**Background**
Control cabinets in workshops and plant rooms overheat in summer. Cabinet builders need a filter fan for the lower part of the cabinet wall. It blows filtered room air in; warm air leaves through an existing outlet near the top. Maintenance staff change the filter while the cabinet runs.

**Goals**
- At least 50 m³/h through a clean filter of class G3, to carry off about 150 W of cabinet heat at a 10 K rise.
- Filter change from outside, without tools, cabinet closed and live; hand pull at most 40 N.
- Fitted by one person into a wall that has only the cut-out and no other holes.
- Factory cost at most 14 euros, for 40,000 units a year.

**Constraints**
- Cut-out 116 × 116 mm, +0.5/−0; sheet steel walls of 1.5, 2, 2.5 or 3 mm.
- Outside: at most 145 × 145 mm and 6 mm proud of the wall.
- Inside: at most 85 mm deep, within a 160 mm square centred on the cut-out. The fitter can reach both sides of the wall.
- Mass at most 0.9 kg.
- 230 V, 50/60 Hz, continuous duty, at most 22 W. The cabinet provides a 1 A slow fuse.
- Supply cores of 0.75 to 1.5 mm²; protective earth on a ring lug for M4.
- IP54 from the room side with the filter in place.
- A 12 mm test finger must not reach the blades from either side, even with the filter out.
- Plastics that enclose the fan or carry live parts: UL 94 V-0.
- Room air from −5 to +45 °C.
- Cabinets are shipped with the unit fitted: shocks of 10 g in any direction.

**Design reasoning**

## What the air has to do

At 50 m³/h and a 10 K rise the air carries 50/3600 × 1.2 × 1005 × 10 = 168 W. A 19 W fan heats the same air, which leaves 149 W for the cabinet. So 50 m³/h is a real floor, and the fan's own power counts against it.

The filter sets the resistance. Its outlet of 104 × 96 mm with round corners has about 9,400 mm², so the air passes at 0.0139/0.0094 = 1.5 m/s. A G3 mat costs about 30 Pa at that speed; louvres and grid come on top.

## A fan wider than its hole

A 119 mm fan does not pass a 116 mm cut-out, so the unit splits at the wall. A housing with grille and mat goes in from outside, and a carrier with the fan clips on from inside.

| Choice | Taken | Alternative | Why the alternative loses |
|---|---|---|---|
| Fan | 119 × 119 × 38 mm, 160 m³/h free | 92 mm, whole unit through the hole | At equal speed, free flow falls to (92/119)³ × 160 = 74 m³/h and pressure to 0.6; the filter leaves even the larger fan only about a third of its free flow |
| Wall fixing | Four moulded clips | Clamping frame and four screws from inside | Takes any wall thickness, but adds five pieces and screwing time to a 14 euro unit |
| Fan fixing | Four moulded hooks | Four screws | Holds well, but adds pieces and time |
| Body | Moulded ABS V0 | Folded 1 mm steel | Against 1.6 mm ABS it weighs 7.85/(1.18 × 1.6) = 4.2 times as much; about 0.15 kg of mouldings becomes 0.6 kg and the unit passes 0.9 kg |

## Four wall thicknesses, one clip

The tray is 115.6 mm square, 0.2 mm a side inside the cut-out. Each clip is a hollow wedge with four steps, 0.65 mm apart in depth and 1 mm apart in height. One step catches behind the sheet while the one before it rests in the hole. On thicker walls the clip leans inward, which brings its step forward, so the gasket always ends about 2 mm thick.

The crest stands 62.4 mm from the centre and must pass an edge at 58 mm, so the clip bends 4.4 mm. It swings into a closed trough in the tray, clear of grille and mat. The estimated strain is 1.3 %, still to be tested. That short bend does not call for polycarbonate, so the price decides for ABS, unless the lasting bend on thick walls overrules it.

The gasket has 125.5² − 117² = 2,060 mm². At 20 kPa it pushes back with 41 N, or 10 N a clip.

## Carrying the fan through a 10 g shock

Carrier, fan and guard weigh about 0.65 kg: 0.65 × 98 = 64 N. Four barbs on the carrier's sleeve snap into blind sockets in the tray and hold about 0.55 mm deep. Their 45° backs draw the deck against the tray's floor, yet let the carrier be pulled off. Pull-off is estimated at 90 N or more.

The fan's front flange snaps under four hooks that then overlap it by 0.8 mm. Barbs and hooks both stay bent by 0.25 mm, which keeps the joints pressed together. The carrier's seats and arcs ring the fan's inlet and largely close it off from cabinet air.

## Water in, water out

Eleven slats at 10.25 mm pitch slope down and outward at 45° and leave gaps of 5.7 mm. They do not overlap along the mould's pull, so a plain two-part mould forms them. The price is a straight slit of 1 mm between neighbours.

What gets through must therefore drain. The grille's skirt is open below, and water falls on the tray's closed lower wall, which slopes outward. Three drains of 18 × 1.2 mm take it out through the rim, outside the gasket. The lowest way inward lies about 7 mm above that wall.

## Changing the mat

The grille holds by four spring arms whose windows snap over catches in the tray. A pull on the rim frees them, at an estimated 20 N. The skirt presses the 12 mm mat's top and side edges by 2 mm, and three stays press it by 1 mm over its height. A rib in the tray stops the grille from going in upside down.

## Fingers and blades

Behind the mat, a grid with openings under 9 mm stops the test finger. On the cabinet side, eight wire rings stand 5.4 mm apart. Two V-shaped ribs carry them on the fan's four M4 holes. The Vs do not cross, so both lie in one plane.

## Pieces, materials and processes

At 40,000 a year three injection moulds pay for themselves, since clips, hooks, grid and drains come free with each shot.

| Piece | Material | Process | What it asks of the shape |
|---|---|---|---|
| Housing | ABS V0 | Injection moulding with slides | Draft; wedges cored across; troughs open at the back |
| Grille | ABS V0 | Injection moulding, two slides | Slats that do not overlap; even walls |
| Fan carrier | ABS V0 | Injection moulding, one forked slide | Deck windows under the barbs; two nicks in the collar |
| Gasket | Polyurethane foam | Die cutting | One thickness, round corners |
| Filter mat | Felt, a lofted polyolefin nonwoven | Die cutting | Round notches |
| Guard ribs, 2 | Mild steel S235, chromed | Wire bending | Inside bend radius of at least one wire diameter |
| Guard rings, 8 | Mild steel S235, chromed | Coiled wire | All in one plane; plated after welding |
| Label | Polyester film | Die cutting | Round corners |

Bought: the fan, a two-pole terminal block for up to 2.5 mm², wire for its two leads, the M4 earth screw with serrated washer, and thread-forming screws for guard and block. The guard screws form their threads in the cast frame and so earth the guard.

## Order of assembly

1. Stick the gasket on the housing, lay in the mat, press on the grille.
2. Snap the carrier on the housing.
3. Weld rings to ribs and plate the guard.
4. Fit terminal block, leads, earth screw, label and guard to the fan.
5. Snap the fan into the carrier.

On site the fitter pulls the carrier off, pushes the housing into the wall, clips the carrier back on and wires it.

## Check against the brief

| Target | Verdict |
|---|---|
| 50 m³/h, class G3 | To be tested; about 55 m³/h estimated |
| Mat change, 40 N | To be tested, both the fingers' grip on the low rim and the force; about 20 N estimated |
| Fitting with the cut-out only | Met: no further holes; one person can do it, as the housing holds itself while the carrier goes on |
| Cost 14 euros | Not costed; snaps, ABS and a trade-size fan serve it |
| Cut-out and walls | Met: least catch 0.7 mm, on a 1.5 mm wall in a 116.5 mm hole with the tray to one side |
| Outside size | Met: 130 × 130 mm, limit 145; 5 mm proud, limit 6 |
| Inside room | Met: 75 mm deep, limit 85; terminals reach 71 mm above centre, limit 80 |
| 0.9 kg | Met: under 0.8 kg |
| 22 W | Met at 50 Hz: 19 W rated, and 0.12 A on the 1 A fuse; 60 Hz and continuous duty to be confirmed |
| Supply and earth | Met: clamps take up to 2.5 mm², cores have at most 1.5; M4 earth screw |
| IP54 | To be tested |
| Test finger | Met: openings under 9 mm outside, about 6 mm inside, for a 12 mm finger |
| V-0 | Met by grade for blades; not yet shown for mouldings, whose ABS must be listed V-0 at the drains' 1.5 − 0.6 = 0.9 mm; terminal block's grade to be confirmed |
| −5 to +45 °C | Not yet shown: the unit's −10 to +55 °C just covers cabinet air at 45 + 10 = 55 °C; the fan's own limits to be confirmed |
| 10 g | To be tested; 64 N against about 90 N in a straight pull, less if the carrier tilts; the wall clips carry the whole unit's 0.73 × 98 = 72 N on top of the seal's 41 N; what these clips and the fan's hooks hold must still be worked out |

Weak spots:
- Walls between the four listed thicknesses are not covered.
- The clips stay loaded for good, on a 3 mm wall bent by 61.4 − 58 = 3.4 mm, or about 1.0 % strain. This stays open: creep at 55 °C needs a sum and a long warm test, and if ABS fails, longer necks or polycarbonate.
- Walls thin to about 1 mm at troughs and drains.
- Small gaps let the fan draw about 1 % of its air from the cabinet.
- A push of about 25 N bends the guard onto the motor's base, still 38 − 29.5 = 8.5 mm clear of the blades.

design.py (build123d, millimetres) builds the pieces and their assembly, and ends with product, the parts list, where each made piece names the folder of its shop programs. Its other words: bodies: what moves as one, the first standing still; joins: how the copies of a body hold; joints: a tree, each at 0 in the pose drawn; after: joints that move first; holds_by: the pair that keeps a setting, or hand, or load; flexible: thin and springy; stops: copies that meet at the end of a range; followers: pushed along until they touch; order: each copy with the way it comes from, and how far; show: about six seconds of the product at work; stands: false if it is held, hung or bolted down; mounted: what a wall, door or bench holds; comes_out: pulls right out; limbs: a latch, tab or flap that bends as part of its piece; yearly: how many are made in a year; spec: the ratings, loads, sizes and flows of such a product; tools: tool points with their payload; harnesses: wires and cables with their ends, holds and runs, cut to length.

FILE: design.py
"""Snap-in enclosure filter fan: 130 mm front, 230 V, 19 W."""
import math

from build123d import *

# Pieces are drawn with z along the air's way and y up. Depths (_Z) count from the grille's face.

DRAFT, RIB_DRAFT, SHUT_OFF = 0.5, 1, 3  # walls that nest; ribs and rims; steel on steel
PLAY = 0.25  # a side between mouldings, and round the fan
PRELOAD = 0.25  # barbs and hooks are drawn free, so far into the edges that their ramps press on
OUTER_R, INNER_R, ROOT_R = 2, 1, 0.5
SLIT = 1

# Grille
FRONT, FRONT_R, EDGE_R = 130, 3, 1.5
PLATE, RIM, RIM_Z = 1.5, 1.5, 4
RIM_LIP, RIM_LIP_L, RIM_LIP_AT = 0.6, 80, 9  # the rim stands higher along the sides
FIELD, FIELD_CORNER = 109.5, 6.5
GUSSET, GUSSET_SUNK = 19.5, 1  # sunk plates in the field's corners
SLATS, SLAT_PITCH, SLAT_NOSE = 11, 10.25, 1.2  # they slope at 45 degrees; the lowest is the sill
SLAT_DEPTH, SLAT_LIP = 8, 1
SKIRT_Z, SKIRT_LEAD, SKIRT_LEAD_ANGLE = 15, 0.6, 30  # the skirt presses the mat's edge on the floor
STAYS, STAY_PITCH, STAY_T, STAY_Z = 3, 32, 1.5, 14  # ribs behind the slats hold the mat on the grid
GUTTER_W = 100  # the skirt is open below, so water drops on the tray's wall, which falls outward
DRAINS, DRAIN_PITCH, DRAIN_W, DRAIN_DEPTH = 3, 40, 18, 0.6  # sunk so deep in both the plate and the flange
ARM_AT, ARM_W, ARM_GAP = 46, 10, 3  # four spring arms in the skirt
EYELET_W, EYELET_Z, EYELET_L = 6, 13, 8  # their windows for the housing's catches

# Housing: it snaps into the 116 x 116 cabinet cut-out, grille and all, while the fan carrier is off
CUT_OUT = 116
TRAY, TRAY_WALL, FLOOR_Z, DECK_Z, MOUTH_LEAD = CUT_OUT - 0.4, 1.4, 25, 26.5, 0.8  # inside the carrier
OUTLET, OUTLET_R, GRID_Z = (104, 96), 26, 31
GRID_RIBS, GRID_PITCH, GRID_RIB = (10, 9), 9.6, 1.4  # openings of 8.2 keep fingers from the blades while the mat is out
CATCH, CATCH_W, CATCH_L = 0.9, 5, 3  # holds the grille
KEY_AT, KEY_Z = 6.5, 4  # a rib in the gutter bars a grille that is upside down
FLANGE = 125.5  # clears the grille's rim, gate scar and all
SCALLOP_W, SCALLOP_DEPTH = 15, 1.2  # in the flange's top edge, for a blade under the grille
CLIP_AT, CLIP_W, CLIP_CREST, CLIP_CREST_Z, CLIP_KNEE_Z = 19.5, 11, 62.4, 9.3, 22.5
CLIP_T, CLIP_ROOT_Z, LUG_W, LUG_Z, RELIEF_D = 1.3, 31.5, 23, 34.4, 1.5  # each clip's neck springs from a lug behind the floor
STEPS, STEP_Z, STEP_RUN, STEP_RISE = 4, 6.5, 0.65, 1  # for walls of 1.5, 2, 2.5 and 3; a clip leans in on the thicker ones
TOE = 0.5  # lies inside the cut-out and keeps the clip from splaying
CORE_Z, CORE_H, CORE_L = 9, 2, 7  # a hole across each wedge keeps its walls even
TROUGH_FLOOR, TROUGH_CHAMFER, TROUGH_WALL = 51, 1.8, 1  # the clips give way into closed troughs, so the tray holds water
SOCKET_Z, SOCKET_DEPTH, PAD = 9.4, 1, 0.7  # blind sockets for the carrier's barbs, with pads behind them
GASKET, GASKET_IN, GASKET_R = FLANGE, 117, 1.5
GASKET_Z, GASKET_T = 3, 3  # its foot lies inside the grille's rim
MAT, MAT_R = 112, 3
MAT_T = 12

# Fan carrier
SLEEVE, SLEEVE_Z, SLOT_Z, BOX_R = 119.7, 8.5, 24, 1
COLLAR, COLLAR_Z, DECK = 124, 39, 2
NOTCH_AT, NOTCH_W, NOTCH_DEPTH = 36.5, 4, 2
HOOK_AT, HOOK_W, HOOK_Z, HOOK_NOSE_Z, HOOK_BARB, HOOK_TIP, HOOK_ANGLE = 30, 10, 47.5, 43.5, 1.3, 1, 55
BARB_AT, BARB_W, BARB_Z, BARB, BARB_ANGLE = 36, 6, 13.6, 1.15, 45  # ramped, so that a pull or a blade in the notch frees them
POCKET_Y, POCKET_H, SEAT_WALL = 55, 3.8, 1.3  # hollow seats for the fan shut in the housing's lugs
SLIDE_SLOT = 2.5  # the slide that forms the hooks nicks the rim of the collar's underside twice

# Fan of the trade size 119 x 119 x 38, M4 holes on a square of 104.8
FAN, FAN_T, FAN_R, FAN_FLANGE, FAN_PITCH, FAN_Z = 119, 38, 6, 5.5, 104.8, 36
FAN_LAND, FAN_EDGE_R, POCKET_DEPTH, BOSS_D = 1.5, 0.4, 2.5, 8
DUCT_D, DUCT_FLARE_D, DUCT_FLARE = 118, 124, 3
BORE_D, BORE_FLARE_D, BORE_FLARE = 115, 125, 8
WEB_REACH, WEB_L, WEB_T = 67.5, 12, 2.5
FOOT_AT, FOOT_L = -38, 16  # a web from the duct down to the flanges' edge
HUB_D, BASE_T, BASE_HOLE_AT, BASE_HOLE_ANGLE, BASE_HOLE_D = 56, 5, 22, 50, 3.5
STRUTS, STRUT_W, STRUT_ANGLE = 3, 5, 20
BLADES, BLADE_T, TIP_GAP, ROTOR_GAP = 5, 1.5, 1.2, 1
BLADE_SECTIONS = (20, 48), (57.5, 28)  # radius and angle
BLADE_DEPTH, BLADE_CAMBER, HUB_R = 26, 0.07, 2
SHAFT_D, SHAFT_L = 4, 4
LABEL_L, LABEL_W, LABEL_T, LABEL_R, LABEL_ANGLE, LABEL_AT = 34, 15, 0.2, 1.5, 108, 22

# Terminal block and earth screw, on a slanted pedestal of the fan
PEDESTAL_ANGLE, PEDESTAL_AT, PEDESTAL_W, PEDESTAL_H = 45, (60, 15.5, 14.4), 17.8, 10
POLE_PITCH, POLE_W, POLE_L, POLE_H = 10, 7.5, 18, 10
TOWER_PITCH, TOWER_D, TOWER_H = 10, 5.5, 17
INSERT_D, INSERT_L, INSERT_H, WIRE_HOLE, ENTRY_H = 5.4, 15, 5.5, 3.4, 5
CLAMP_D, CLAMP_HEAD, CLAMP_HEAD_H, CLAMP_L, CLAMP_TOP = 3, 4, 2, 5.5, 13.5
FIXING_D, FIXING_L, FIXING_H = 2.5, 12, 8
LEADS_AT, LEADS_H, LEADS_W, LEADS_L = 31, 3, 15, 4  # where the leads leave the frame
EARTH_AT, EARTH_H, EARTH_BOSS, WASHER_D, WASHER_T = 13.4, 3, 9.5, 8, 1.5  # room for a ring lug up to 9 across
SCREW_D, SCREW_L = 4, 8

# Wire guard
RING_WIRE, RIB_WIRE = 1.6, 1.8
RINGS = range(16, 115, 14)  # mean diameters
RIB_RISE, RIB_KNEE, RIB_BEND_R, RIB_V_R = 4.3, 59.5, 2.7, 7.5
EYE_D, EYE_WRAP, NECK_R = 4.6, 280, 2.7

# Worked out from the above
MOUTH = TRAY - 2 * TRAY_WALL
SKIRT, GUSSET_Z = MOUTH - 2 * PLAY, GUSSET_SUNK + PLATE
SLEEVE_IN, COLLAR_IN, DECK_BACK_Z = TRAY + 2 * PLAY, FAN + 2 * PLAY, DECK_Z + DECK
NECK_TOP, TROUGH_Z, TROUGH_W = TRAY / 2, STEP_Z - TOE - SLIT, CLIP_W + 2.5 * SLIT
MAT_NOTCH_W, MAT_NOTCH_Y, MAT_NOTCH_R = TROUGH_W + SLIT, TROUGH_FLOOR - ROOT_R, OUTER_R  # a little tight on the troughs
SOCKET_W, PAD_Z = BARB_W + SLIT, SOCKET_Z - TROUGH_WALL
PEDESTAL = Rot(0, 0, PEDESTAL_ANGLE) * Plane(PEDESTAL_AT, x_dir=(0, 0, 1), z_dir=(1, 0, 0)).location
EYE_R, EYE_AT = (EYE_D + RIB_WIRE) / 2, FAN_PITCH / math.sqrt(2)
NECK_ANGLE = math.degrees(math.acos(NECK_R / (NECK_R + EYE_R)))
NECK_AT = EYE_AT - (NECK_R + EYE_R) * math.sin(math.radians(NECK_ANGLE))

UP = (Align.CENTER, Align.CENTER, Align.MIN)
DOWN = (Align.CENTER, Align.CENTER, Align.MAX)
STANDING = (Align.CENTER, Align.MIN)


def lean(depth, angle=DRAFT):
    return depth * math.tan(math.radians(angle))


def span(x0, x1, z0, z1):
    return [(x0, z0), (x1, z0), (x1, z1), (x0, z1)]


def block(width, height, radius, z0, z1, draft=DRAFT, edge=0):
    """A block with round corners, of this size at z0, that narrows toward z1 and may be rounded off there."""
    with BuildPart() as body:
        with BuildSketch():
            RectangleRounded(width, height, radius)
        extrude(amount=abs(z1 - z0), taper=draft)
        if edge:
            fillet(body.edges().group_by(Axis.Z)[-1], edge)
    return Plane((0, 0, z0), x_dir=(1, 0, 0), z_dir=(0, 0, z1 - z0)).location * body.part


def square(size, *words, **named):
    return block(size, size, *words, **named)


def at_clips(width, y0, y1, radius, z0, z1):
    """Four such blocks, one at each wall clip, from y0 to y1 off the axis."""
    body = block(width, y1 - y0, radius, z0, z1)
    return [place * body for place in GridLocations(2 * CLIP_AT, y0 + y1, 2, 2)]


def on_sides(profile, at, width, turn=0):
    """Four prisms of an (x, z) profile, `at` above and below the middle of both side walls; turned by 90, on top and bottom."""
    with BuildPart() as prisms:
        with BuildSketch(Plane.XZ.offset(at), Plane.XZ.offset(-at)):
            with BuildLine():
                Polyline(*profile, close=True)
            make_face()
        extrude(amount=width / 2, both=True)
        mirror(about=Plane.YZ)
    return prisms.part.rotate(Axis.Z, turn)


def through_cores(wall, at, width, z0, z1):
    """The room of four tapered cores that reach from z1 along the side walls to the backs of barbs at z0."""
    with BuildPart() as cores:
        for z in (z0, z1):
            grow, groove = lean(z - z0, SHUT_OFF), lean(z - z0)
            with BuildSketch(Plane.XY.offset(z)):
                with Locations((wall + groove, at)):
                    Rectangle(2 + grow + groove, width + 2 * grow, align=(Align.MAX, Align.CENTER))
        loft(ruled=True)
        mirror(about=Plane.XZ)
        mirror(about=Plane.YZ)
    return cores.part


def diamond(corner, depth):
    """A square on its point that cuts `corner` off the corners of the louvre field."""
    return square((FIELD - corner) * math.sqrt(2), INNER_R, 0, depth, SHUT_OFF).rotate(Axis.Z, 45)


def grooves(*profile):
    """A prism of a (y, z) profile across the field, at each slat."""
    with BuildPart() as prisms:
        with BuildSketch(Plane.YZ):
            with Locations(*[(k * SLAT_PITCH - FIELD / 2, 0) for k in range(SLATS)]):
                Polygon(*profile, align=None)
        extrude(amount=FRONT / 2, both=True)
    return prisms.part


def louvre_mouths():
    """The room in front of the slats, shallow over the corner plates."""
    height = SLAT_PITCH - SLAT_NOSE
    with BuildPart() as mouths:
        add([diamond(GUSSET, SLAT_DEPTH), diamond(FIELD_CORNER, GUSSET_SUNK)])
        add(square(FIELD, INNER_R, 0, SLAT_DEPTH), mode=Mode.INTERSECT)
        add(grooves((0, 0), (SLAT_DEPTH, SLAT_DEPTH), (height, SLAT_LIP), (height, 0)), mode=Mode.INTERSECT)
    return mouths.part


def troughs(grow, top):
    """The room into which the wall clips give way, grown by a wall; its nose is bevelled to pass under the sill."""
    front, floor, bevel = TROUGH_Z - grow, TROUGH_FLOOR - grow, TROUGH_CHAMFER + grow * (2 - math.sqrt(2))
    outline = [(top, front), (floor + bevel, front), (floor - SLIT, front + bevel + SLIT), (floor - SLIT, CLIP_ROOT_Z), (top, CLIP_ROOT_Z)]
    with BuildPart() as room:
        add(at_clips(TROUGH_W + 2 * grow, floor - lean(CLIP_ROOT_Z - TROUGH_Z), FRONT / 2, INNER_R + grow, CLIP_ROOT_Z, PLATE))
        add(on_sides(outline, CLIP_AT, LUG_W, 90), mode=Mode.INTERSECT)
    return room.part


def trough_reliefs():
    return troughs(TROUGH_WALL + PLAY, TRAY / 2)


def drains(*profile):
    """A prism of a (y, z) profile at each drain."""
    with BuildPart() as prisms:
        with BuildSketch(Plane.YZ):
            Polygon(*profile, align=None)
        extrude(amount=DRAIN_W / 2, both=True)
    return [place * prisms.part for place in GridLocations(DRAIN_PITCH, 0, DRAINS, 1)]


def grille_drains():
    """Down behind the plate and out through the rim."""
    sill, rim, sunk = -FIELD / 2, RIM - FRONT / 2, PLATE - DRAIN_DEPTH
    return drains((sill, PLATE), (sill - DRAIN_DEPTH, sunk), (rim, sunk), (rim - RIM_Z + sunk, RIM_Z), (sill, RIM_Z))


def make_grille():
    louvres, heel = diamond(GUSSET, SLAT_DEPTH), SLAT_DEPTH - SLAT_LIP - SLAT_NOSE
    lead_z = SKIRT_Z - SKIRT_LEAD
    with BuildPart() as room:  # behind slats and corner plates
        add(square(FRONT, INNER_R, GUSSET_Z, SKIRT_Z))
        add(louvres, mode=Mode.SUBTRACT)
        add(louvres & grooves((-SLAT_NOSE, SLAT_LIP), (SLAT_DEPTH - SLAT_PITCH, SLAT_DEPTH), (heel, SLAT_DEPTH)))
        add(square(FIELD + 2 * lean(SKIRT_Z), ROOT_R, SKIRT_Z, 0), mode=Mode.INTERSECT)
        with BuildSketch(Plane.XZ):  # stays
            with GridLocations(STAY_PITCH, 0, STAYS, 1):
                Trapezoid(STAY_T, STAY_Z, 90 - DRAFT, align=STANDING)
        extrude(amount=FRONT / 2, both=True, mode=Mode.SUBTRACT)
    with BuildPart() as grille:
        add(square(FRONT, FRONT_R, RIM_Z, 0, RIB_DRAFT, EDGE_R))
        add(square(FRONT - 2 * RIM, FRONT_R - RIM, RIM_Z, PLATE, RIB_DRAFT, ROOT_R), mode=Mode.SUBTRACT)
        with BuildSketch(Plane.XY.offset(RIM_Z)):  # lips
            with Locations((0, RIM_LIP_AT)), GridLocations(FRONT - RIM, 0, 2, 1):
                Rectangle(RIM, RIM_LIP_L)
        extrude(amount=RIM_LIP, taper=SHUT_OFF)
        add(square(SKIRT, INNER_R, PLATE, lead_z))
        add(square(SKIRT - 2 * lean(lead_z - PLATE), INNER_R - lean(lead_z - PLATE), lead_z, SKIRT_Z, SKIRT_LEAD_ANGLE))
        add([room.part, louvre_mouths(), trough_reliefs()], mode=Mode.SUBTRACT)
        with BuildSketch(Plane.XZ.offset(FIELD / 2 - PLAY)):  # the skirt's opening over the gutter
            with Locations((0, PLATE)):
                Trapezoid(GUTTER_W, SKIRT_Z, 90 + RIB_DRAFT, align=STANDING)
        extrude(amount=(TRAY - FIELD) / 2, mode=Mode.SUBTRACT)
        add(grille_drains(), mode=Mode.SUBTRACT)
        with BuildSketch(Plane.YZ.offset(SKIRT / 2), Plane.YZ.offset(-SKIRT / 2)):  # gaps that free the spring arms and pass the housing's pads
            with Locations((-ARM_AT, GUSSET_Z), (ARM_AT, GUSSET_Z)), GridLocations(ARM_W + ARM_GAP, 0, 2, 1):
                Trapezoid(ARM_GAP, SKIRT_Z, 90 + RIB_DRAFT, align=STANDING)
            with Locations((-BARB_AT, PAD_Z - PLAY), (BARB_AT, PAD_Z - PLAY)):
                Trapezoid(SOCKET_W + 2 * (TROUGH_WALL + PLAY), SKIRT_Z, 90 + RIB_DRAFT, align=STANDING)
        extrude(amount=PLATE, both=True, mode=Mode.SUBTRACT)
        add(on_sides(span(FIELD / 2, MOUTH / 2, EYELET_Z - EYELET_L, EYELET_Z), ARM_AT, EYELET_W), mode=Mode.SUBTRACT)
    return grille.part


def tray_side(z):
    return TRAY / 2 - lean(z - GASKET_Z)


def under_clip(z):
    return NECK_TOP - CLIP_T + lean(z - FLOOR_Z)


def clip_cores(width):
    """Holes across the wedges, `width` long; they lie on the tray's wall and stay under the sleeve's face."""
    start, end = tray_side(CORE_Z), tray_side(CORE_Z + CORE_L)
    profile = [(start, CORE_Z), (start + CORE_H, CORE_Z), (start + CORE_H, CORE_Z + CORE_L / 2), (end + CORE_H / 2, CORE_Z + CORE_L), (end, CORE_Z + CORE_L)]
    return on_sides(profile, CLIP_AT + (width - CLIP_W) / 2, width, 90)


def wall_clips():
    """Four hollow wedges on springy necks; one of their steps catches behind the cabinet wall, and the one before it rests in the cut-out."""
    toe, tops = STEP_Z - TOE, [NECK_TOP, *(CLIP_CREST - k * STEP_RISE for k in reversed(range(STEPS)))]
    stairs = [(y, STEP_Z + k * STEP_RUN) for k in range(STEPS) for y in tops[k:k + 2]]
    profile = [(under_clip(toe), toe), (NECK_TOP, toe), *stairs, (CLIP_CREST, CLIP_CREST_Z),
               (NECK_TOP, CLIP_KNEE_Z), (NECK_TOP, CLIP_ROOT_Z), (under_clip(CLIP_ROOT_Z), CLIP_ROOT_Z)]
    with BuildPart() as clips:
        with BuildSketch():
            with Locations((-CLIP_AT, under_clip(0)), (CLIP_AT, under_clip(0))):
                Trapezoid(CLIP_W, FRONT / 2 - under_clip(0), 90 - RIB_DRAFT, align=STANDING)
        extrude(amount=CLIP_ROOT_Z)
        mirror(about=Plane.XZ)
        add(on_sides(profile, CLIP_AT, CLIP_W, 90), mode=Mode.INTERSECT)
        add(clip_cores(CLIP_W), mode=Mode.SUBTRACT)
    return clips.part


def barb_sockets(reach):
    return on_sides(span(TRAY / 2 - SOCKET_DEPTH, reach, SOCKET_Z, BARB_Z), BARB_AT, SOCKET_W)


def catch_cores():
    return through_cores(MOUTH / 2 - lean(EYELET_Z - PLATE), ARM_AT, CATCH_W, EYELET_Z - CATCH, DECK_Z)


def outlet(grow, z0, z1):
    return block(*(size + 2 * grow for size in OUTLET), OUTLET_R + grow, z0, z1, RIB_DRAFT)


def mat_pocket():
    """The tray's inside: closed all round but for the outlet."""
    with BuildPart() as pocket:
        add(square(MOUTH, INNER_R, PLATE, FLOOR_Z, edge=ROOT_R))
        add(square(MOUTH + 2 * MOUTH_LEAD, INNER_R + MOUTH_LEAD, PLATE, PLATE + 1.2 * MOUTH_LEAD, 45))
        add(troughs(TROUGH_WALL, TRAY / 2), mode=Mode.SUBTRACT)
        for place in GridLocations(MOUTH, 2 * BARB_AT, 2, 2):  # pads
            add(place * block(2 * (PAD + lean(FLOOR_Z)), SOCKET_W + 2 * TROUGH_WALL, ROOT_R, FLOOR_Z, PAD_Z), mode=Mode.SUBTRACT)
        add(Pos(KEY_AT, -MOUTH / 2) * block(TRAY_WALL, 2 * TRAY_WALL, ROOT_R, FLOOR_Z, KEY_Z), mode=Mode.SUBTRACT)
        add(outlet(0, FLOOR_Z, GRID_Z))
    return pocket.part


def make_housing():
    tip, ramp_z = MOUTH / 2 - CATCH, EYELET_Z + PLAY + lean(EYELET_Z - PLATE)  # the catch's ramp just touches the seated grille
    with BuildPart() as grid:  # carries the mat
        for plane, ribs in zip((Plane.XZ, Plane.YZ), GRID_RIBS):
            with BuildSketch(plane):
                with Locations((0, GRID_Z)), GridLocations(GRID_PITCH, 0, ribs, 1):
                    Trapezoid(GRID_RIB, GRID_Z - FLOOR_Z, 90 - RIB_DRAFT, rotation=180, align=STANDING)
        extrude(amount=MOUTH / 2, both=True)
        add(outlet(TRAY_WALL / 2, FLOOR_Z, GRID_Z), mode=Mode.INTERSECT)
    with BuildPart() as housing:
        add(square(FLANGE, FRONT_R - RIM, GASKET_Z, PLATE, RIB_DRAFT, ROOT_R))
        add(square(TRAY, OUTER_R, GASKET_Z, DECK_Z, edge=INNER_R))
        add(outlet(TRAY_WALL, FLOOR_Z, GRID_Z))
        add(on_sides([(under_clip(FLOOR_Z), FLOOR_Z), (NECK_TOP, FLOOR_Z), (NECK_TOP, LUG_Z), (under_clip(LUG_Z), LUG_Z)], CLIP_AT, LUG_W, 90))  # lugs
        add([mat_pocket(), troughs(0, FRONT / 2), barb_sockets(TRAY / 2), catch_cores()], mode=Mode.SUBTRACT)
        add([wall_clips(), grid.part])
        with Locations(Pos(0, 0, CLIP_ROOT_Z)), GridLocations(2 * CLIP_AT, TRAY - CLIP_T, 2, 2), GridLocations((CLIP_W + TROUGH_W) / 2, 0, 2, 1):
            Cylinder(RELIEF_D / 2, 2 * CLIP_T, rotation=(90, 0, 0), mode=Mode.SUBTRACT)  # the slits end round
        add(on_sides([(MOUTH / 2, ramp_z - CATCH_L), (MOUTH / 2, ramp_z), (tip, ramp_z - CATCH), (tip, ramp_z - CATCH - ROOT_R)], ARM_AT, CATCH_W))
        add(drains(*span(-FRONT / 2, -FIELD / 2, PLATE, PLATE + DRAIN_DEPTH)), mode=Mode.SUBTRACT)
        with BuildSketch():  # scallop
            with Locations((CLIP_AT, FLANGE / 2)):
                Ellipse(SCALLOP_W / 2, SCALLOP_DEPTH)
        extrude(amount=GASKET_Z, mode=Mode.SUBTRACT)
    return housing.part


def make_gasket():
    """Soft polyurethane foam, 20 kPa at 40 %. Drawn free; the wall clips squeeze it by a third between flange and cabinet wall."""
    with BuildPart() as gasket:
        with BuildSketch():
            RectangleRounded(GASKET, GASKET, GASKET_R)
            RectangleRounded(GASKET_IN, GASKET_IN, GASKET_R, mode=Mode.SUBTRACT)
        extrude(amount=GASKET_T)
    return gasket.part


def make_filter_mat():
    with BuildPart() as mat:
        with BuildSketch():
            RectangleRounded(MAT, MAT, MAT_R)
            with GridLocations(2 * CLIP_AT, MAT_NOTCH_Y + FRONT / 2, 2, 2):
                RectangleRounded(MAT_NOTCH_W, FRONT / 2 - MAT_NOTCH_Y, MAT_NOTCH_R, mode=Mode.SUBTRACT)
        extrude(amount=MAT_T)
    return mat.part


def barb_profile():
    """A long lead-in, and a back that cams the carrier's deck against the tray's floor."""
    wall, edge, run = SLEEVE_IN / 2, tray_side(BARB_Z) - PRELOAD, lean(1, 90 - BARB_ANGLE)
    tip, tip_z = wall - BARB, BARB_Z - (edge - wall + BARB) * run
    return [(wall, SLEEVE_Z), (tip, tip_z - ROOT_R), (tip, tip_z), (wall, tip_z + BARB * run)]


def barb_cores():
    z = barb_profile()[2][1]
    return through_cores(SLEEVE_IN / 2 - lean(z - SLEEVE_Z), BARB_AT, BARB_W, z, DECK_BACK_Z)


def lug_pockets():
    return at_clips(LUG_W + 6 * PLAY, POCKET_Y - lean(LUG_Z), POCKET_Y + POCKET_H, ROOT_R, SLEEVE_Z, FAN_Z - SEAT_WALL)


def make_fan_carrier():
    inner, outer = COLLAR_IN / 2, COLLAR / 2 - lean(COLLAR_Z - DECK_Z)
    nose, land = inner - HOOK_BARB, BORE_FLARE_D / 2
    run = lean(1, 90 - HOOK_ANGLE)  # of the hooks' backs, which lie on the flange's round edge and press the fan on its seats
    root_z = FAN_Z + FAN_FLANGE - FAN_EDGE_R * (1 + run - math.hypot(1, run)) - (PLAY + PRELOAD) * run
    with BuildPart() as arcs:  # from seat to seat they close the fan's inlet off from the cabinet
        with BuildSketch(Plane.XY.offset(DECK_BACK_Z)):
            Circle(land + FAN_LAND)
            Circle(land, mode=Mode.SUBTRACT)
            Rectangle(COLLAR_IN, 2 * POCKET_Y, mode=Mode.INTERSECT)
            Rectangle(FRONT, 2 * HOOK_AT - HOOK_W, mode=Mode.SUBTRACT)
        extrude(amount=FAN_Z - DECK_BACK_Z, taper=RIB_DRAFT)
    with BuildPart() as carrier:
        add(square(SLEEVE, BOX_R, DECK_Z, SLEEVE_Z))
        add(square(COLLAR, BOX_R, DECK_Z, COLLAR_Z))
        add(square(SLEEVE_IN, INNER_R, SLEEVE_Z, DECK_Z, edge=ROOT_R), mode=Mode.SUBTRACT)
        add(square(COLLAR_IN, INNER_R, COLLAR_Z, DECK_BACK_Z, edge=ROOT_R), mode=Mode.SUBTRACT)
        add(at_clips(LUG_W + 6 * PLAY + 2 * SEAT_WALL, POCKET_Y - SEAT_WALL, outer - PLAY, INNER_R, DECK_BACK_Z, FAN_Z))  # seats
        add(on_sides([(nose - PLAY, DECK_BACK_Z), (inner, DECK_BACK_Z), (inner, FAN_Z), (nose, FAN_Z)], HOOK_AT, HOOK_W))  # ledges under the hooks
        add(arcs.part)
        add([outlet(TRAY_WALL + 2 * PLAY, DECK_BACK_Z, DECK_Z), *lug_pockets(), barb_cores()], mode=Mode.SUBTRACT)
        with BuildSketch(Plane.XY.offset(FAN_Z)):  # the slide's way out
            with Locations((0, -COLLAR / 2)), GridLocations(COLLAR_IN - SLIDE_SLOT, 0, 2, 1):
                Rectangle(SLIDE_SLOT, COLLAR - COLLAR_IN + 4 * INNER_R)
        extrude(amount=COLLAR_Z, mode=Mode.SUBTRACT)
        add(on_sides([(inner, COLLAR_Z), (outer, COLLAR_Z), (outer - lean(HOOK_Z - COLLAR_Z), HOOK_Z), (outer - HOOK_TIP, HOOK_Z),  # hooks
                      (nose, HOOK_NOSE_Z), (nose, root_z + HOOK_BARB * run), (inner, root_z)], HOOK_AT, HOOK_W))
        add(on_sides(barb_profile(), BARB_AT, BARB_W))
        with BuildSketch(Plane.XZ):  # slots for the wall clips
            with Locations((0, SLEEVE_Z)), GridLocations(2 * CLIP_AT, 0, 2, 1):
                Trapezoid(CLIP_W + SLIT, SLOT_Z - SLEEVE_Z, 90 - DRAFT, align=STANDING)
        extrude(amount=COLLAR, both=True, mode=Mode.SUBTRACT)
        with Locations((0, NOTCH_AT, SLEEVE_Z)):
            Box(COLLAR, NOTCH_W, NOTCH_DEPTH, align=UP, mode=Mode.SUBTRACT)  # pry notches at the upper barbs
    return carrier.part


def waisted(d, flare_d, start, length):
    """A barrel along the fan's axis that flares out at both ends."""
    with BuildPart() as barrel:
        with BuildSketch(Plane.XZ):
            Polygon((0, start), (flare_d / 2, start), (d / 2, start + length),
                    (d / 2, FAN_T - start - length), (flare_d / 2, FAN_T - start), (0, FAN_T - start), align=None)
        revolve(axis=Axis.Z)
    return barrel.part


def make_fan_frame():
    inside = FAN - 2 * FAN_LAND
    with BuildPart() as frame:
        with BuildSketch(Plane.XY, Plane.XY.offset(FAN_T - FAN_FLANGE)):
            RectangleRounded(FAN, FAN, FAN_R)
        extrude(amount=FAN_FLANGE)
        fillet(frame.edges().filter_by(Plane.XY), FAN_EDGE_R)
        with BuildSketch(Plane.XY, Plane.XY.offset(FAN_T - POCKET_DEPTH)):  # corner pockets
            RectangleRounded(inside, inside, FAN_R - FAN_LAND)
            Circle(BORE_FLARE_D / 2 + FAN_LAND, mode=Mode.SUBTRACT)
            with PolarLocations(EYE_AT + BOSS_D / 2, 4, 45):
                SlotOverall(2 * BOSS_D, BOSS_D, mode=Mode.SUBTRACT)
        extrude(amount=POCKET_DEPTH, mode=Mode.SUBTRACT)
        add(waisted(DUCT_D, DUCT_FLARE_D, FAN_FLANGE, DUCT_FLARE) & square(FAN - 2 * FAN_EDGE_R, FAN_R, 0, FAN_T, 0))
        with BuildSketch(Plane.XY.offset(FAN_FLANGE)):  # webs in the three free corners, and below
            with PolarLocations(WEB_REACH - WEB_L / 2, 3, PEDESTAL_ANGLE + 90, 270):
                SlotOverall(WEB_L, WEB_T)
            with Locations((FOOT_AT, FAN_EDGE_R + (FOOT_L - FAN) / 2)):
                SlotOverall(FOOT_L, WEB_T, rotation=90)
        extrude(amount=FAN_T - 2 * FAN_FLANGE)
        with Locations(PEDESTAL):
            Box(PEDESTAL_W, POLE_L, PEDESTAL_H, align=DOWN)
            Box(PEDESTAL_W, POLE_L + 1, POLE_H, align=UP, mode=Mode.SUBTRACT)
            with Locations(((PEDESTAL_W + EARTH_BOSS) / 2, 0, EARTH_H)):
                Box(EARTH_BOSS, EARTH_BOSS, PEDESTAL_H + EARTH_H, align=DOWN)
            with Locations((0, LEADS_AT + LEADS_L / 2, LEADS_H)):
                Box(LEADS_W, LEADS_L, PEDESTAL_H, align=DOWN)
            Cylinder(FIXING_D / 2, PEDESTAL_H, align=DOWN, mode=Mode.SUBTRACT)
            with Locations((EARTH_AT, 0, EARTH_H)):
                Cylinder(SCREW_D / 2, PEDESTAL_H, align=DOWN, mode=Mode.SUBTRACT)
        add(waisted(BORE_D, BORE_FLARE_D, 0, BORE_FLARE) & square(inside, FAN_R, 0, FAN_T, 0), mode=Mode.SUBTRACT)
        with BuildSketch(Plane.XY.offset(FAN_T - BASE_T)):  # motor base and struts
            Circle(HUB_D / 2)
            with PolarLocations(BORE_FLARE_D / 4, STRUTS, STRUT_ANGLE):
                Rectangle(BORE_FLARE_D / 2, STRUT_W)
            Rectangle(inside + FAN_LAND, inside + FAN_LAND, mode=Mode.INTERSECT)
        extrude(amount=BASE_T)
        with Locations((0, 0, FAN_T - BASE_T)):
            Cylinder(SHAFT_D / 2, SHAFT_L, align=UP, mode=Mode.SUBTRACT)
        with Locations((0, 0, FAN_T)):
            with PolarLocations(BASE_HOLE_AT, 2, BASE_HOLE_ANGLE):
                Hole(BASE_HOLE_D / 2, POCKET_DEPTH)
            with GridLocations(FAN_PITCH, FAN_PITCH, 2, 2):
                Hole(SCREW_D / 2)
    return frame.part


def make_fan_rotor():
    length = FAN_T - BASE_T - 2 * ROTOR_GAP
    middle = ROTOR_GAP + length / 2
    with BuildPart() as blade:
        for radius, angle in BLADE_SECTIONS:
            cos, sin = math.cos(math.radians(angle)), math.sin(math.radians(angle))
            chord = BLADE_DEPTH / sin
            with BuildSketch(Plane((radius, 0, middle), x_dir=(0, cos, -sin), z_dir=(1, 0, 0))):
                with BuildLine():
                    SagittaArc((chord / 2, 0), (-chord / 2, 0), BLADE_CAMBER * chord)
                    SagittaArc((chord / 2, 0), (-chord / 2, 0), BLADE_CAMBER * chord + BLADE_T)
                make_face()
        loft()
        Cylinder(BORE_D / 2 - TIP_GAP, FAN_T, align=UP, mode=Mode.INTERSECT)
    with BuildPart() as rotor:
        with Locations((0, 0, middle)):
            Cylinder(HUB_D / 2, length)
        fillet(rotor.edges().sort_by(Axis.Z)[0], HUB_R)
        with Locations((0, 0, ROTOR_GAP + length)):
            Cylinder(SHAFT_D / 2 - 0.03, ROTOR_GAP + SHAFT_L - 0.1, align=UP)
        with PolarLocations(0, BLADES):
            add(blade.part)
    return rotor.part


def make_label():
    with BuildPart() as label:
        with BuildSketch(Plane.YZ):
            RectangleRounded(DUCT_D * math.sin(LABEL_L / DUCT_D), LABEL_W, LABEL_R)
        extrude(amount=DUCT_D)
        Cylinder(DUCT_D / 2 + LABEL_T, LABEL_W, mode=Mode.INTERSECT)
        Cylinder(DUCT_D / 2, LABEL_W, mode=Mode.SUBTRACT)
    return label.part


def make_terminal_body():
    with BuildPart() as body:
        Box(POLE_PITCH, POLE_L / 3, FIXING_H, align=UP)
        with BuildSketch(Plane.XZ):
            with GridLocations(POLE_PITCH, 0, 2, 1):
                RectangleRounded(POLE_W, POLE_H, INNER_R, align=STANDING)
            with Locations((-POLE_PITCH / 2, INSERT_H - WIRE_HOLE / 2), (POLE_PITCH / 2, INSERT_H - WIRE_HOLE / 2)):
                RectangleRounded(WIRE_HOLE, ENTRY_H, WIRE_HOLE / 3, align=STANDING, mode=Mode.SUBTRACT)
        extrude(amount=POLE_L / 2, both=True)
        with Locations((0, 0, POLE_H - 1)), GridLocations(POLE_PITCH, TOWER_PITCH, 2, 2):
            Cylinder(TOWER_D / 2, TOWER_H - POLE_H + 1, align=UP)
        with Locations((0, 0, INSERT_H)):
            with GridLocations(POLE_PITCH, 0, 2, 1):
                Cylinder(INSERT_D / 2, INSERT_L, rotation=(90, 0, 0), mode=Mode.SUBTRACT)
            with GridLocations(POLE_PITCH, TOWER_PITCH, 2, 2):
                Cylinder(CLAMP_HEAD / 2 + 0.1, TOWER_H, align=UP, mode=Mode.SUBTRACT)
        with Locations((0, 0, POLE_H)):
            CounterBoreHole(FIXING_D / 2 + 0.1, FIXING_D + 0.2, POLE_H - FIXING_H)
    return body.part


def make_terminal_inserts():
    with BuildPart() as inserts:
        with Locations((0, 0, INSERT_H)):
            with GridLocations(POLE_PITCH, 0, 2, 1):
                Cylinder(INSERT_D / 2, INSERT_L, rotation=(90, 0, 0))
                Cylinder(WIRE_HOLE / 2, INSERT_L, rotation=(90, 0, 0), mode=Mode.SUBTRACT)
            with GridLocations(POLE_PITCH, TOWER_PITCH, 2, 2):
                Cylinder(CLAMP_D / 2, INSERT_D, align=UP, mode=Mode.SUBTRACT)
    return inserts.part


def make_terminal_clamps():
    with BuildPart() as clamps:
        with Locations((0, 0, CLAMP_TOP)), GridLocations(POLE_PITCH, TOWER_PITCH, 2, 2):
            Cylinder(CLAMP_D / 2, CLAMP_HEAD_H + CLAMP_L, align=DOWN)
            Cylinder(CLAMP_HEAD / 2, CLAMP_HEAD_H, align=DOWN)
            Box(CLAMP_HEAD, CLAMP_D / 4, CLAMP_HEAD_H / 2, align=DOWN, mode=Mode.SUBTRACT)
    return clamps.part


def make_pan_screw(d, length):
    """Head to ISO 7045, cross recess."""
    with BuildPart() as screw:
        Cylinder(d, 0.78 * d, align=UP)
        fillet(screw.edges().sort_by(Axis.Z)[-1], 0.4 * d)
        Cylinder(d / 2, length, align=DOWN)
        with BuildSketch(Plane.XZ, Plane.YZ):
            Polygon((-0.15 * d, 0.25 * d), (0.15 * d, 0.25 * d), (0.55 * d, 0.8 * d), (-0.55 * d, 0.8 * d), align=None)
        extrude(amount=d / 10, both=True, mode=Mode.SUBTRACT)
    return screw.part


def make_earth_washer():
    """DIN 6798 A: its teeth bite through the paint."""
    with BuildPart() as washer:
        with BuildSketch():
            Circle(WASHER_D / 2)
            Circle(SCREW_D / 2 + 0.15, mode=Mode.SUBTRACT)
            with PolarLocations(WASHER_D / 2, 11):
                Rectangle(1.6, 0.3, mode=Mode.SUBTRACT)
        extrude(amount=WASHER_T)
    return washer.part


def make_guard_ring(d):
    with BuildPart() as ring:
        Torus(d / 2, RING_WIRE / 2)
    return ring.part


def make_guard_rib():
    """A V of wire with legs along x and y; each is cranked down to an eye."""
    with BuildLine() as leg:
        JernArc((RIB_V_R, 0, 0), (-1, 0), RIB_V_R, -45)
    with BuildLine(Plane.XZ) as crank:
        FilletPolyline((RIB_V_R, 0), (RIB_KNEE, 0), (RIB_KNEE + RIB_RISE, -RIB_RISE), (NECK_AT, -RIB_RISE), radius=RIB_BEND_R)
    with BuildLine(Plane.XY.offset(-RIB_RISE)) as eye:
        neck = JernArc((NECK_AT, 0), (1, 0), NECK_R, NECK_ANGLE)
        JernArc(neck @ 1, neck % 1, EYE_R, -EYE_WRAP)
    path = Wire([*leg.edges(), *crank.edges(), *eye.edges()])
    with BuildPart() as rib:
        with BuildSketch(Plane(path @ 0, z_dir=path % 0)):
            Circle(RIB_WIRE / 2)
        sweep(path=path)
        mirror(about=Plane((0, 0, 0), z_dir=(1, -1, 0)))
    return rib.part


AXIS = Plane((0, 0, FRONT / 2), x_dir=(0, 1, 0), z_dir=(1, 0, 0)).location
ON_FAN = AXIS * Pos(0, 0, FAN_Z)
ON_PEDESTAL = ON_FAN * PEDESTAL
RIB_PLANE = ON_FAN * Pos(0, 0, FAN_T + RIB_WIRE / 2 + RIB_RISE)
RING_PLANE = RIB_PLANE * Pos(0, 0, -(RIB_WIRE + RING_WIRE) / 2)

if __name__ == "__main__":
    rib, screw = make_guard_rib(), make_pan_screw(SCREW_D, SCREW_L)
    assembly = Compound(children=[
        AXIS * make_housing(),  # Housing-1
        AXIS * make_grille(),  # Grille-1
        AXIS * Pos(0, 0, GASKET_Z) * make_gasket(),  # Gasket-1
        AXIS * Pos(0, 0, FLOOR_Z - MAT_T) * make_filter_mat(),  # Filter mat-1
        AXIS * make_fan_carrier(),  # Fan carrier-1
        ON_FAN * make_fan_frame(),  # Fan frame-1
        ON_FAN * make_fan_rotor(),  # Fan rotor-1
        ON_FAN * Rot(0, 0, LABEL_ANGLE) * Pos(0, 0, LABEL_AT) * make_label(),  # Label-1
        ON_PEDESTAL * make_terminal_body(),  # Terminal body-1
        ON_PEDESTAL * make_terminal_inserts(),  # Terminal inserts-1
        ON_PEDESTAL * make_terminal_clamps(),  # Terminal clamps-1
        ON_PEDESTAL * Pos(0, 0, FIXING_H) * make_pan_screw(FIXING_D, FIXING_L),  # Fixing screw-1
        ON_PEDESTAL * Pos(EARTH_AT, 0, EARTH_H) * make_earth_washer(),  # Earth washer-1
        ON_PEDESTAL * Pos(EARTH_AT, 0, EARTH_H + WASHER_T) * screw,  # Earth screw-1
        *[RIB_PLANE * Rot(0, 0, turn) * rib for turn in (-45, 135)],  # Guard rib
        RING_PLANE * make_guard_ring(RINGS[0]),  # Guard ring 16-1
        RING_PLANE * make_guard_ring(RINGS[1]),  # Guard ring 30-1
        RING_PLANE * make_guard_ring(RINGS[2]),  # Guard ring 44-1
        RING_PLANE * make_guard_ring(RINGS[3]),  # Guard ring 58-1
        RING_PLANE * make_guard_ring(RINGS[4]),  # Guard ring 72-1
        RING_PLANE * make_guard_ring(RINGS[5]),  # Guard ring 86-1
        RING_PLANE * make_guard_ring(RINGS[6]),  # Guard ring 100-1
        RING_PLANE * make_guard_ring(RINGS[7]),  # Guard ring 114-1
        *[ON_FAN * Pos(0, 0, FAN_T + RIB_WIRE) * hole * screw for hole in GridLocations(FAN_PITCH, FAN_PITCH, 2, 2)],  # Guard screw
    ])


def point(place, *xyz):
    return list((place * Pos(*xyz)).position)


def way(place, *xyz):
    return list((place * Pos(*xyz)).position - place.position)


def box(a, b):
    return [list(map(min, a, b)), list(map(max, a, b))]


def tapped(place, d, pitch, depth, male=False):
    return {"male": male, "d": d, "pitch": pitch, "from": point(place, 0, 0, 0), "to": point(place, 0, 0, -depth)}


def forming_screw(d, pitch, length):
    """It forms its thread in the fan's cast hole (drawn as formed), which locks it and bonds it to the frame."""
    return {"bought": f"thread-forming pan screw DIN 7500 C M{d} x {length}", "material": "zinc steel", "finish": "zinc steel",
            "threads": [tapped(Pos(), d, pitch, length, True)]}


GREY = "#d7d9d6 plastic"  # RAL 7035
FAN_UNIT = "mains axial fan 119 x 119 x 38, 230 V 19 W, 2650 rpm, 160 m3/h, impedance protected"
STRIP = "screw terminal block, polyamide, two poles at 10 mm, 2.5 mm2, 400 V"
TOWERS = GridLocations(POLE_PITCH, TOWER_PITCH, 2, 2).locations
CORNERS = list(enumerate([(1, 1), (-1, 1), (-1, -1), (1, -1)], 1))
RING_COPIES = [f"Guard ring {d}-1" for d in RINGS]
RIB_COPIES = ["Guard rib-1", "Guard rib-2"]
GRILLE_OFF, MAT_OUT = 45, 26  # travel for a change of mat
OUTWARD, BACK, FORWARD = way(ON_PEDESTAL, 0, 0, 1), [1, 0, 0], [-1, 0, 0]

product = {
    "name": "Enclosure filter fan",
    "yearly": 40000,
    "pieces": {
        "Housing": {"folder": "housing", "material": "ABS V0", "finish": GREY},
        "Grille": {"folder": "grille", "material": "ABS V0", "finish": GREY},
        "Fan carrier": {"folder": "fan_carrier", "material": "ABS V0", "finish": GREY},
        "Gasket": {"folder": "gasket", "material": "foam", "finish": "#2c2f2b foam"},
        "Filter mat": {"folder": "filter_mat", "material": "felt", "finish": "white felt"},
        "Label": {"folder": "label", "material": "polyester film", "finish": "#a9a9cf plastic", "flexible": True},
        "Guard rib": {"folder": "guard_rib", "material": "mild steel S235", "finish": "chrome"},
        **{f"Guard ring {d}": {"folder": f"guard_ring_{d}", "material": "mild steel S235", "finish": "chrome"} for d in RINGS},
        "Fan frame": {"bought": FAN_UNIT, "material": "die-cast aluminium", "finish": "black paint", "grams": 340, "threads": [
            *[tapped(Pos(0, 0, FAN_T) * hole, SCREW_D, 0.7, FAN_FLANGE) for hole in GridLocations(FAN_PITCH, FAN_PITCH, 2, 2)],
            tapped(PEDESTAL * Pos(EARTH_AT, 0, EARTH_H), SCREW_D, 0.7, SCREW_L),
            tapped(PEDESTAL, FIXING_D, 0.45, 5)]},
        "Fan rotor": {"bought": FAN_UNIT, "material": "steel hub with PBT-GF30 V0 blades", "finish": "black plastic", "grams": 200},
        "Terminal body": {"bought": STRIP, "material": "pa6", "finish": "white plastic", "grams": 3},
        "Terminal inserts": {"bought": STRIP, "material": "brass", "finish": "brass", "grams": 3.4,
                             "threads": [tapped(tower * Pos(0, 0, INSERT_H + INSERT_D / 2), CLAMP_D, 0.5, 1.5) for tower in TOWERS]},
        "Terminal clamps": {"bought": STRIP, "material": "zinc steel", "finish": "zinc steel", "grams": 1.3,
                            "threads": [tapped(tower * Pos(0, 0, CLAMP_TOP - CLAMP_HEAD_H), CLAMP_D, 0.5, CLAMP_L, True) for tower in TOWERS]},
        "Fixing screw": forming_screw(FIXING_D, 0.45, FIXING_L),
        "Earth screw": {"bought": "ISO7045 M4x8", "finish": "zinc steel"},
        "Earth washer": {"bought": "serrated lock washer DIN 6798 A M4", "material": "spring steel", "finish": "zinc steel", "grams": 0.2},
        "Guard screw": forming_screw(SCREW_D, 0.7, SCREW_L),
    },
    "bodies": {"frame": ["Housing-1"], "rotor": ["Fan rotor-1"], "grille": ["Grille-1"], "mat": ["Filter mat-1"]},
    "joins": [
        ["Gasket-1", "Housing-1", "glue"],  # self-adhesive
        ["Label-1", "Fan frame-1", "glue"],  # self-adhesive
        ["Fan carrier-1", "Housing-1", "snap"],
        ["Fan frame-1", "Fan carrier-1", "snap"],
        *[[ring, rib, "weld"] for ring in RING_COPIES for rib in RIB_COPIES],  # resistance welds at the crossings; one of them closes each ring's butt
    ],
    "joints": [
        {"name": "rotor", "type": "hinge", "on": "frame", "moves": "rotor", "at": point(ON_FAN, 0, 0, FAN_T / 2), "axis": BACK},
        {"name": "grille", "type": "slide", "on": "frame", "moves": "grille", "at": point(AXIS, 0, 0, 0), "axis": FORWARD, "range": [0, GRILLE_OFF],
         "comes_out": True, "holds_by": ["Grille-1", "Housing-1"]},
        {"name": "mat", "type": "slide", "on": "frame", "moves": "mat", "at": point(AXIS, 0, 0, FLOOR_Z), "axis": FORWARD, "range": [0, MAT_OUT],
         "comes_out": True, "after": {"grille": GRILLE_OFF}},
    ],
    "stops": [{"joint": "grille", "at": 0, "between": ["Grille-1", "Housing-1"]}, {"joint": "mat", "at": 0, "between": ["Filter mat-1", "Housing-1"]}],
    "limbs": [
        *[{"name": f"grille arm {k}", "of": "Grille-1", "range": [0, 5],
           "box": box((x * (FIELD / 2 - 1), y * (ARM_AT - ARM_W / 2 - 1), GUSSET_Z), (x * MOUTH / 2, y * (ARM_AT + ARM_W / 2 + 1), SKIRT_Z + 1)),
           "at": point(AXIS, x * (FIELD + SKIRT) / 4, y * ARM_AT, GUSSET_Z), "axis": way(AXIS, 0, -x, 0)} for k, (x, y) in CORNERS],
        # A wall clip bends in neck and lug; it is taken as turning about its root
        *[{"name": f"wall clip {k}", "of": "Housing-1", "range": [0, 11.5],
           "box": box((x * (CLIP_AT - CLIP_W / 2 - 0.5), y * (under_clip(0) - 0.5), TROUGH_Z + 0.5), (x * (CLIP_AT + CLIP_W / 2 + 0.5), y * FRONT / 2, CLIP_ROOT_Z - ROOT_R)),
           "at": point(AXIS, x * CLIP_AT, y * (NECK_TOP - CLIP_T / 2), CLIP_ROOT_Z - ROOT_R), "axis": way(AXIS, -y, 0, 0)} for k, (x, y) in CORNERS],
    ],
    "followers": [{"joint": f"grille arm {k}", "between": [f"grille arm {k}", "Housing-1"], "toward": -1} for k, _ in CORNERS],
    "harnesses": [{
        # The fitter's live, behind the cabinet's 1 A slow fuse, and neutral go into the block's free side, the earth core under the earth screw.
        "name": "Fan leads", "after": "Fixing screw-1",
        "ends": {
            "motor": {"on": "Fan frame-1", "by": "lead", "at": point(ON_PEDESTAL, 0, LEADS_AT, LEADS_H / 2),
                      "out": way(ON_PEDESTAL, 0, -1, 0), "row": BACK, "pitch": POLE_PITCH},
            "block": {"on": "Terminal inserts-1", "by": "ferrule", "at": point(ON_PEDESTAL, 0, INSERT_L / 2, INSERT_H),
                      "out": way(ON_PEDESTAL, 0, 1, 0), "row": BACK, "pitch": POLE_PITCH},
        },
        "runs": [["motor", 20, "block"]],
        "wires": [["L", "motor.1", "block.1", "AWG22 black 600 V", 0.12], ["N", "motor.2", "block.2", "AWG22 black 600 V", 0.12]],
    }],
    "order": [
        {"put": ["Housing-1"]},
        {"put": ["Gasket-1"], "from": BACK, "travel": 30},
        {"put": ["Filter mat-1"], "from": FORWARD, "travel": 30},
        {"put": ["Grille-1"], "from": FORWARD, "travel": 20},
        {"put": ["Fan carrier-1"], "from": BACK, "travel": 30},
        {"group": "guard", "steps": [{"put": RING_COPIES}, {"put": RIB_COPIES, "from": BACK, "travel": 15}]},
        {"group": "fan", "steps": [
            {"put": ["Fan frame-1", "Fan rotor-1"]},
            {"put": ["Terminal body-1", "Terminal inserts-1", "Terminal clamps-1"], "from": OUTWARD, "travel": 30},
            {"put": ["Fixing screw-1"], "from": OUTWARD, "travel": 30},
            {"put": ["Earth washer-1"], "from": OUTWARD, "travel": 30},
            {"put": ["Earth screw-1"], "from": OUTWARD, "travel": 30},
            {"put": ["Label-1"], "from": way(ON_FAN * Rot(0, 0, LABEL_ANGLE), 1, 0, 0), "travel": 20},
            {"put": ["@guard"], "from": BACK, "travel": 15},
            {"put": [f"Guard screw-{k}" for k in (1, 2, 3, 4)], "from": BACK, "travel": 15}]},
        {"put": ["@fan"], "from": BACK, "travel": 25},
    ],
    "show": [
        {"move": {"grille": GRILLE_OFF}, "seconds": 0.9}, {"move": {"mat": MAT_OUT}, "seconds": 0.6},
        {"move": {"mat": 0}, "seconds": 0.6}, {"move": {"grille": 0}, "seconds": 0.9},
        {"move": {"rotor": 1800}, "seconds": 3.5, "steady": True},
    ],
    "spec": {
        "size": [80, 130, 136], "grams": 732, "volts": 230, "hz": 50, "amps": 0.12, "watts": 19, "watts_lost": 19, "cooling": "forced air",
        "rpm": 2650, "celsius": [-10, 55],
        "ip": 54,  # from outside, in the wall; the fan's side is only finger-safe
        "mates": [["Housing-1", "cut-out 116 x 116"], ["Fan frame-1", "holes 104.8"], ["Earth screw-1", "M4"]],
        "swap": {"pull": FORWARD, "grip": "Grille-1", "release": "snap", "live": True, "tools": False},
        "work": [{"drive": "grille", "by": "hand", "out": "grille", "travel": GRILLE_OFF}],
        "flows": [{"of": "air", "bar": 0.001, "in": point(AXIS, 0, 0, 1), "out": point(ON_FAN, 0, 45, FAN_T - 1)}],
    },
    "stands": False,  # it hangs in the cabinet wall
    "mounted": ["Housing-1"],
}
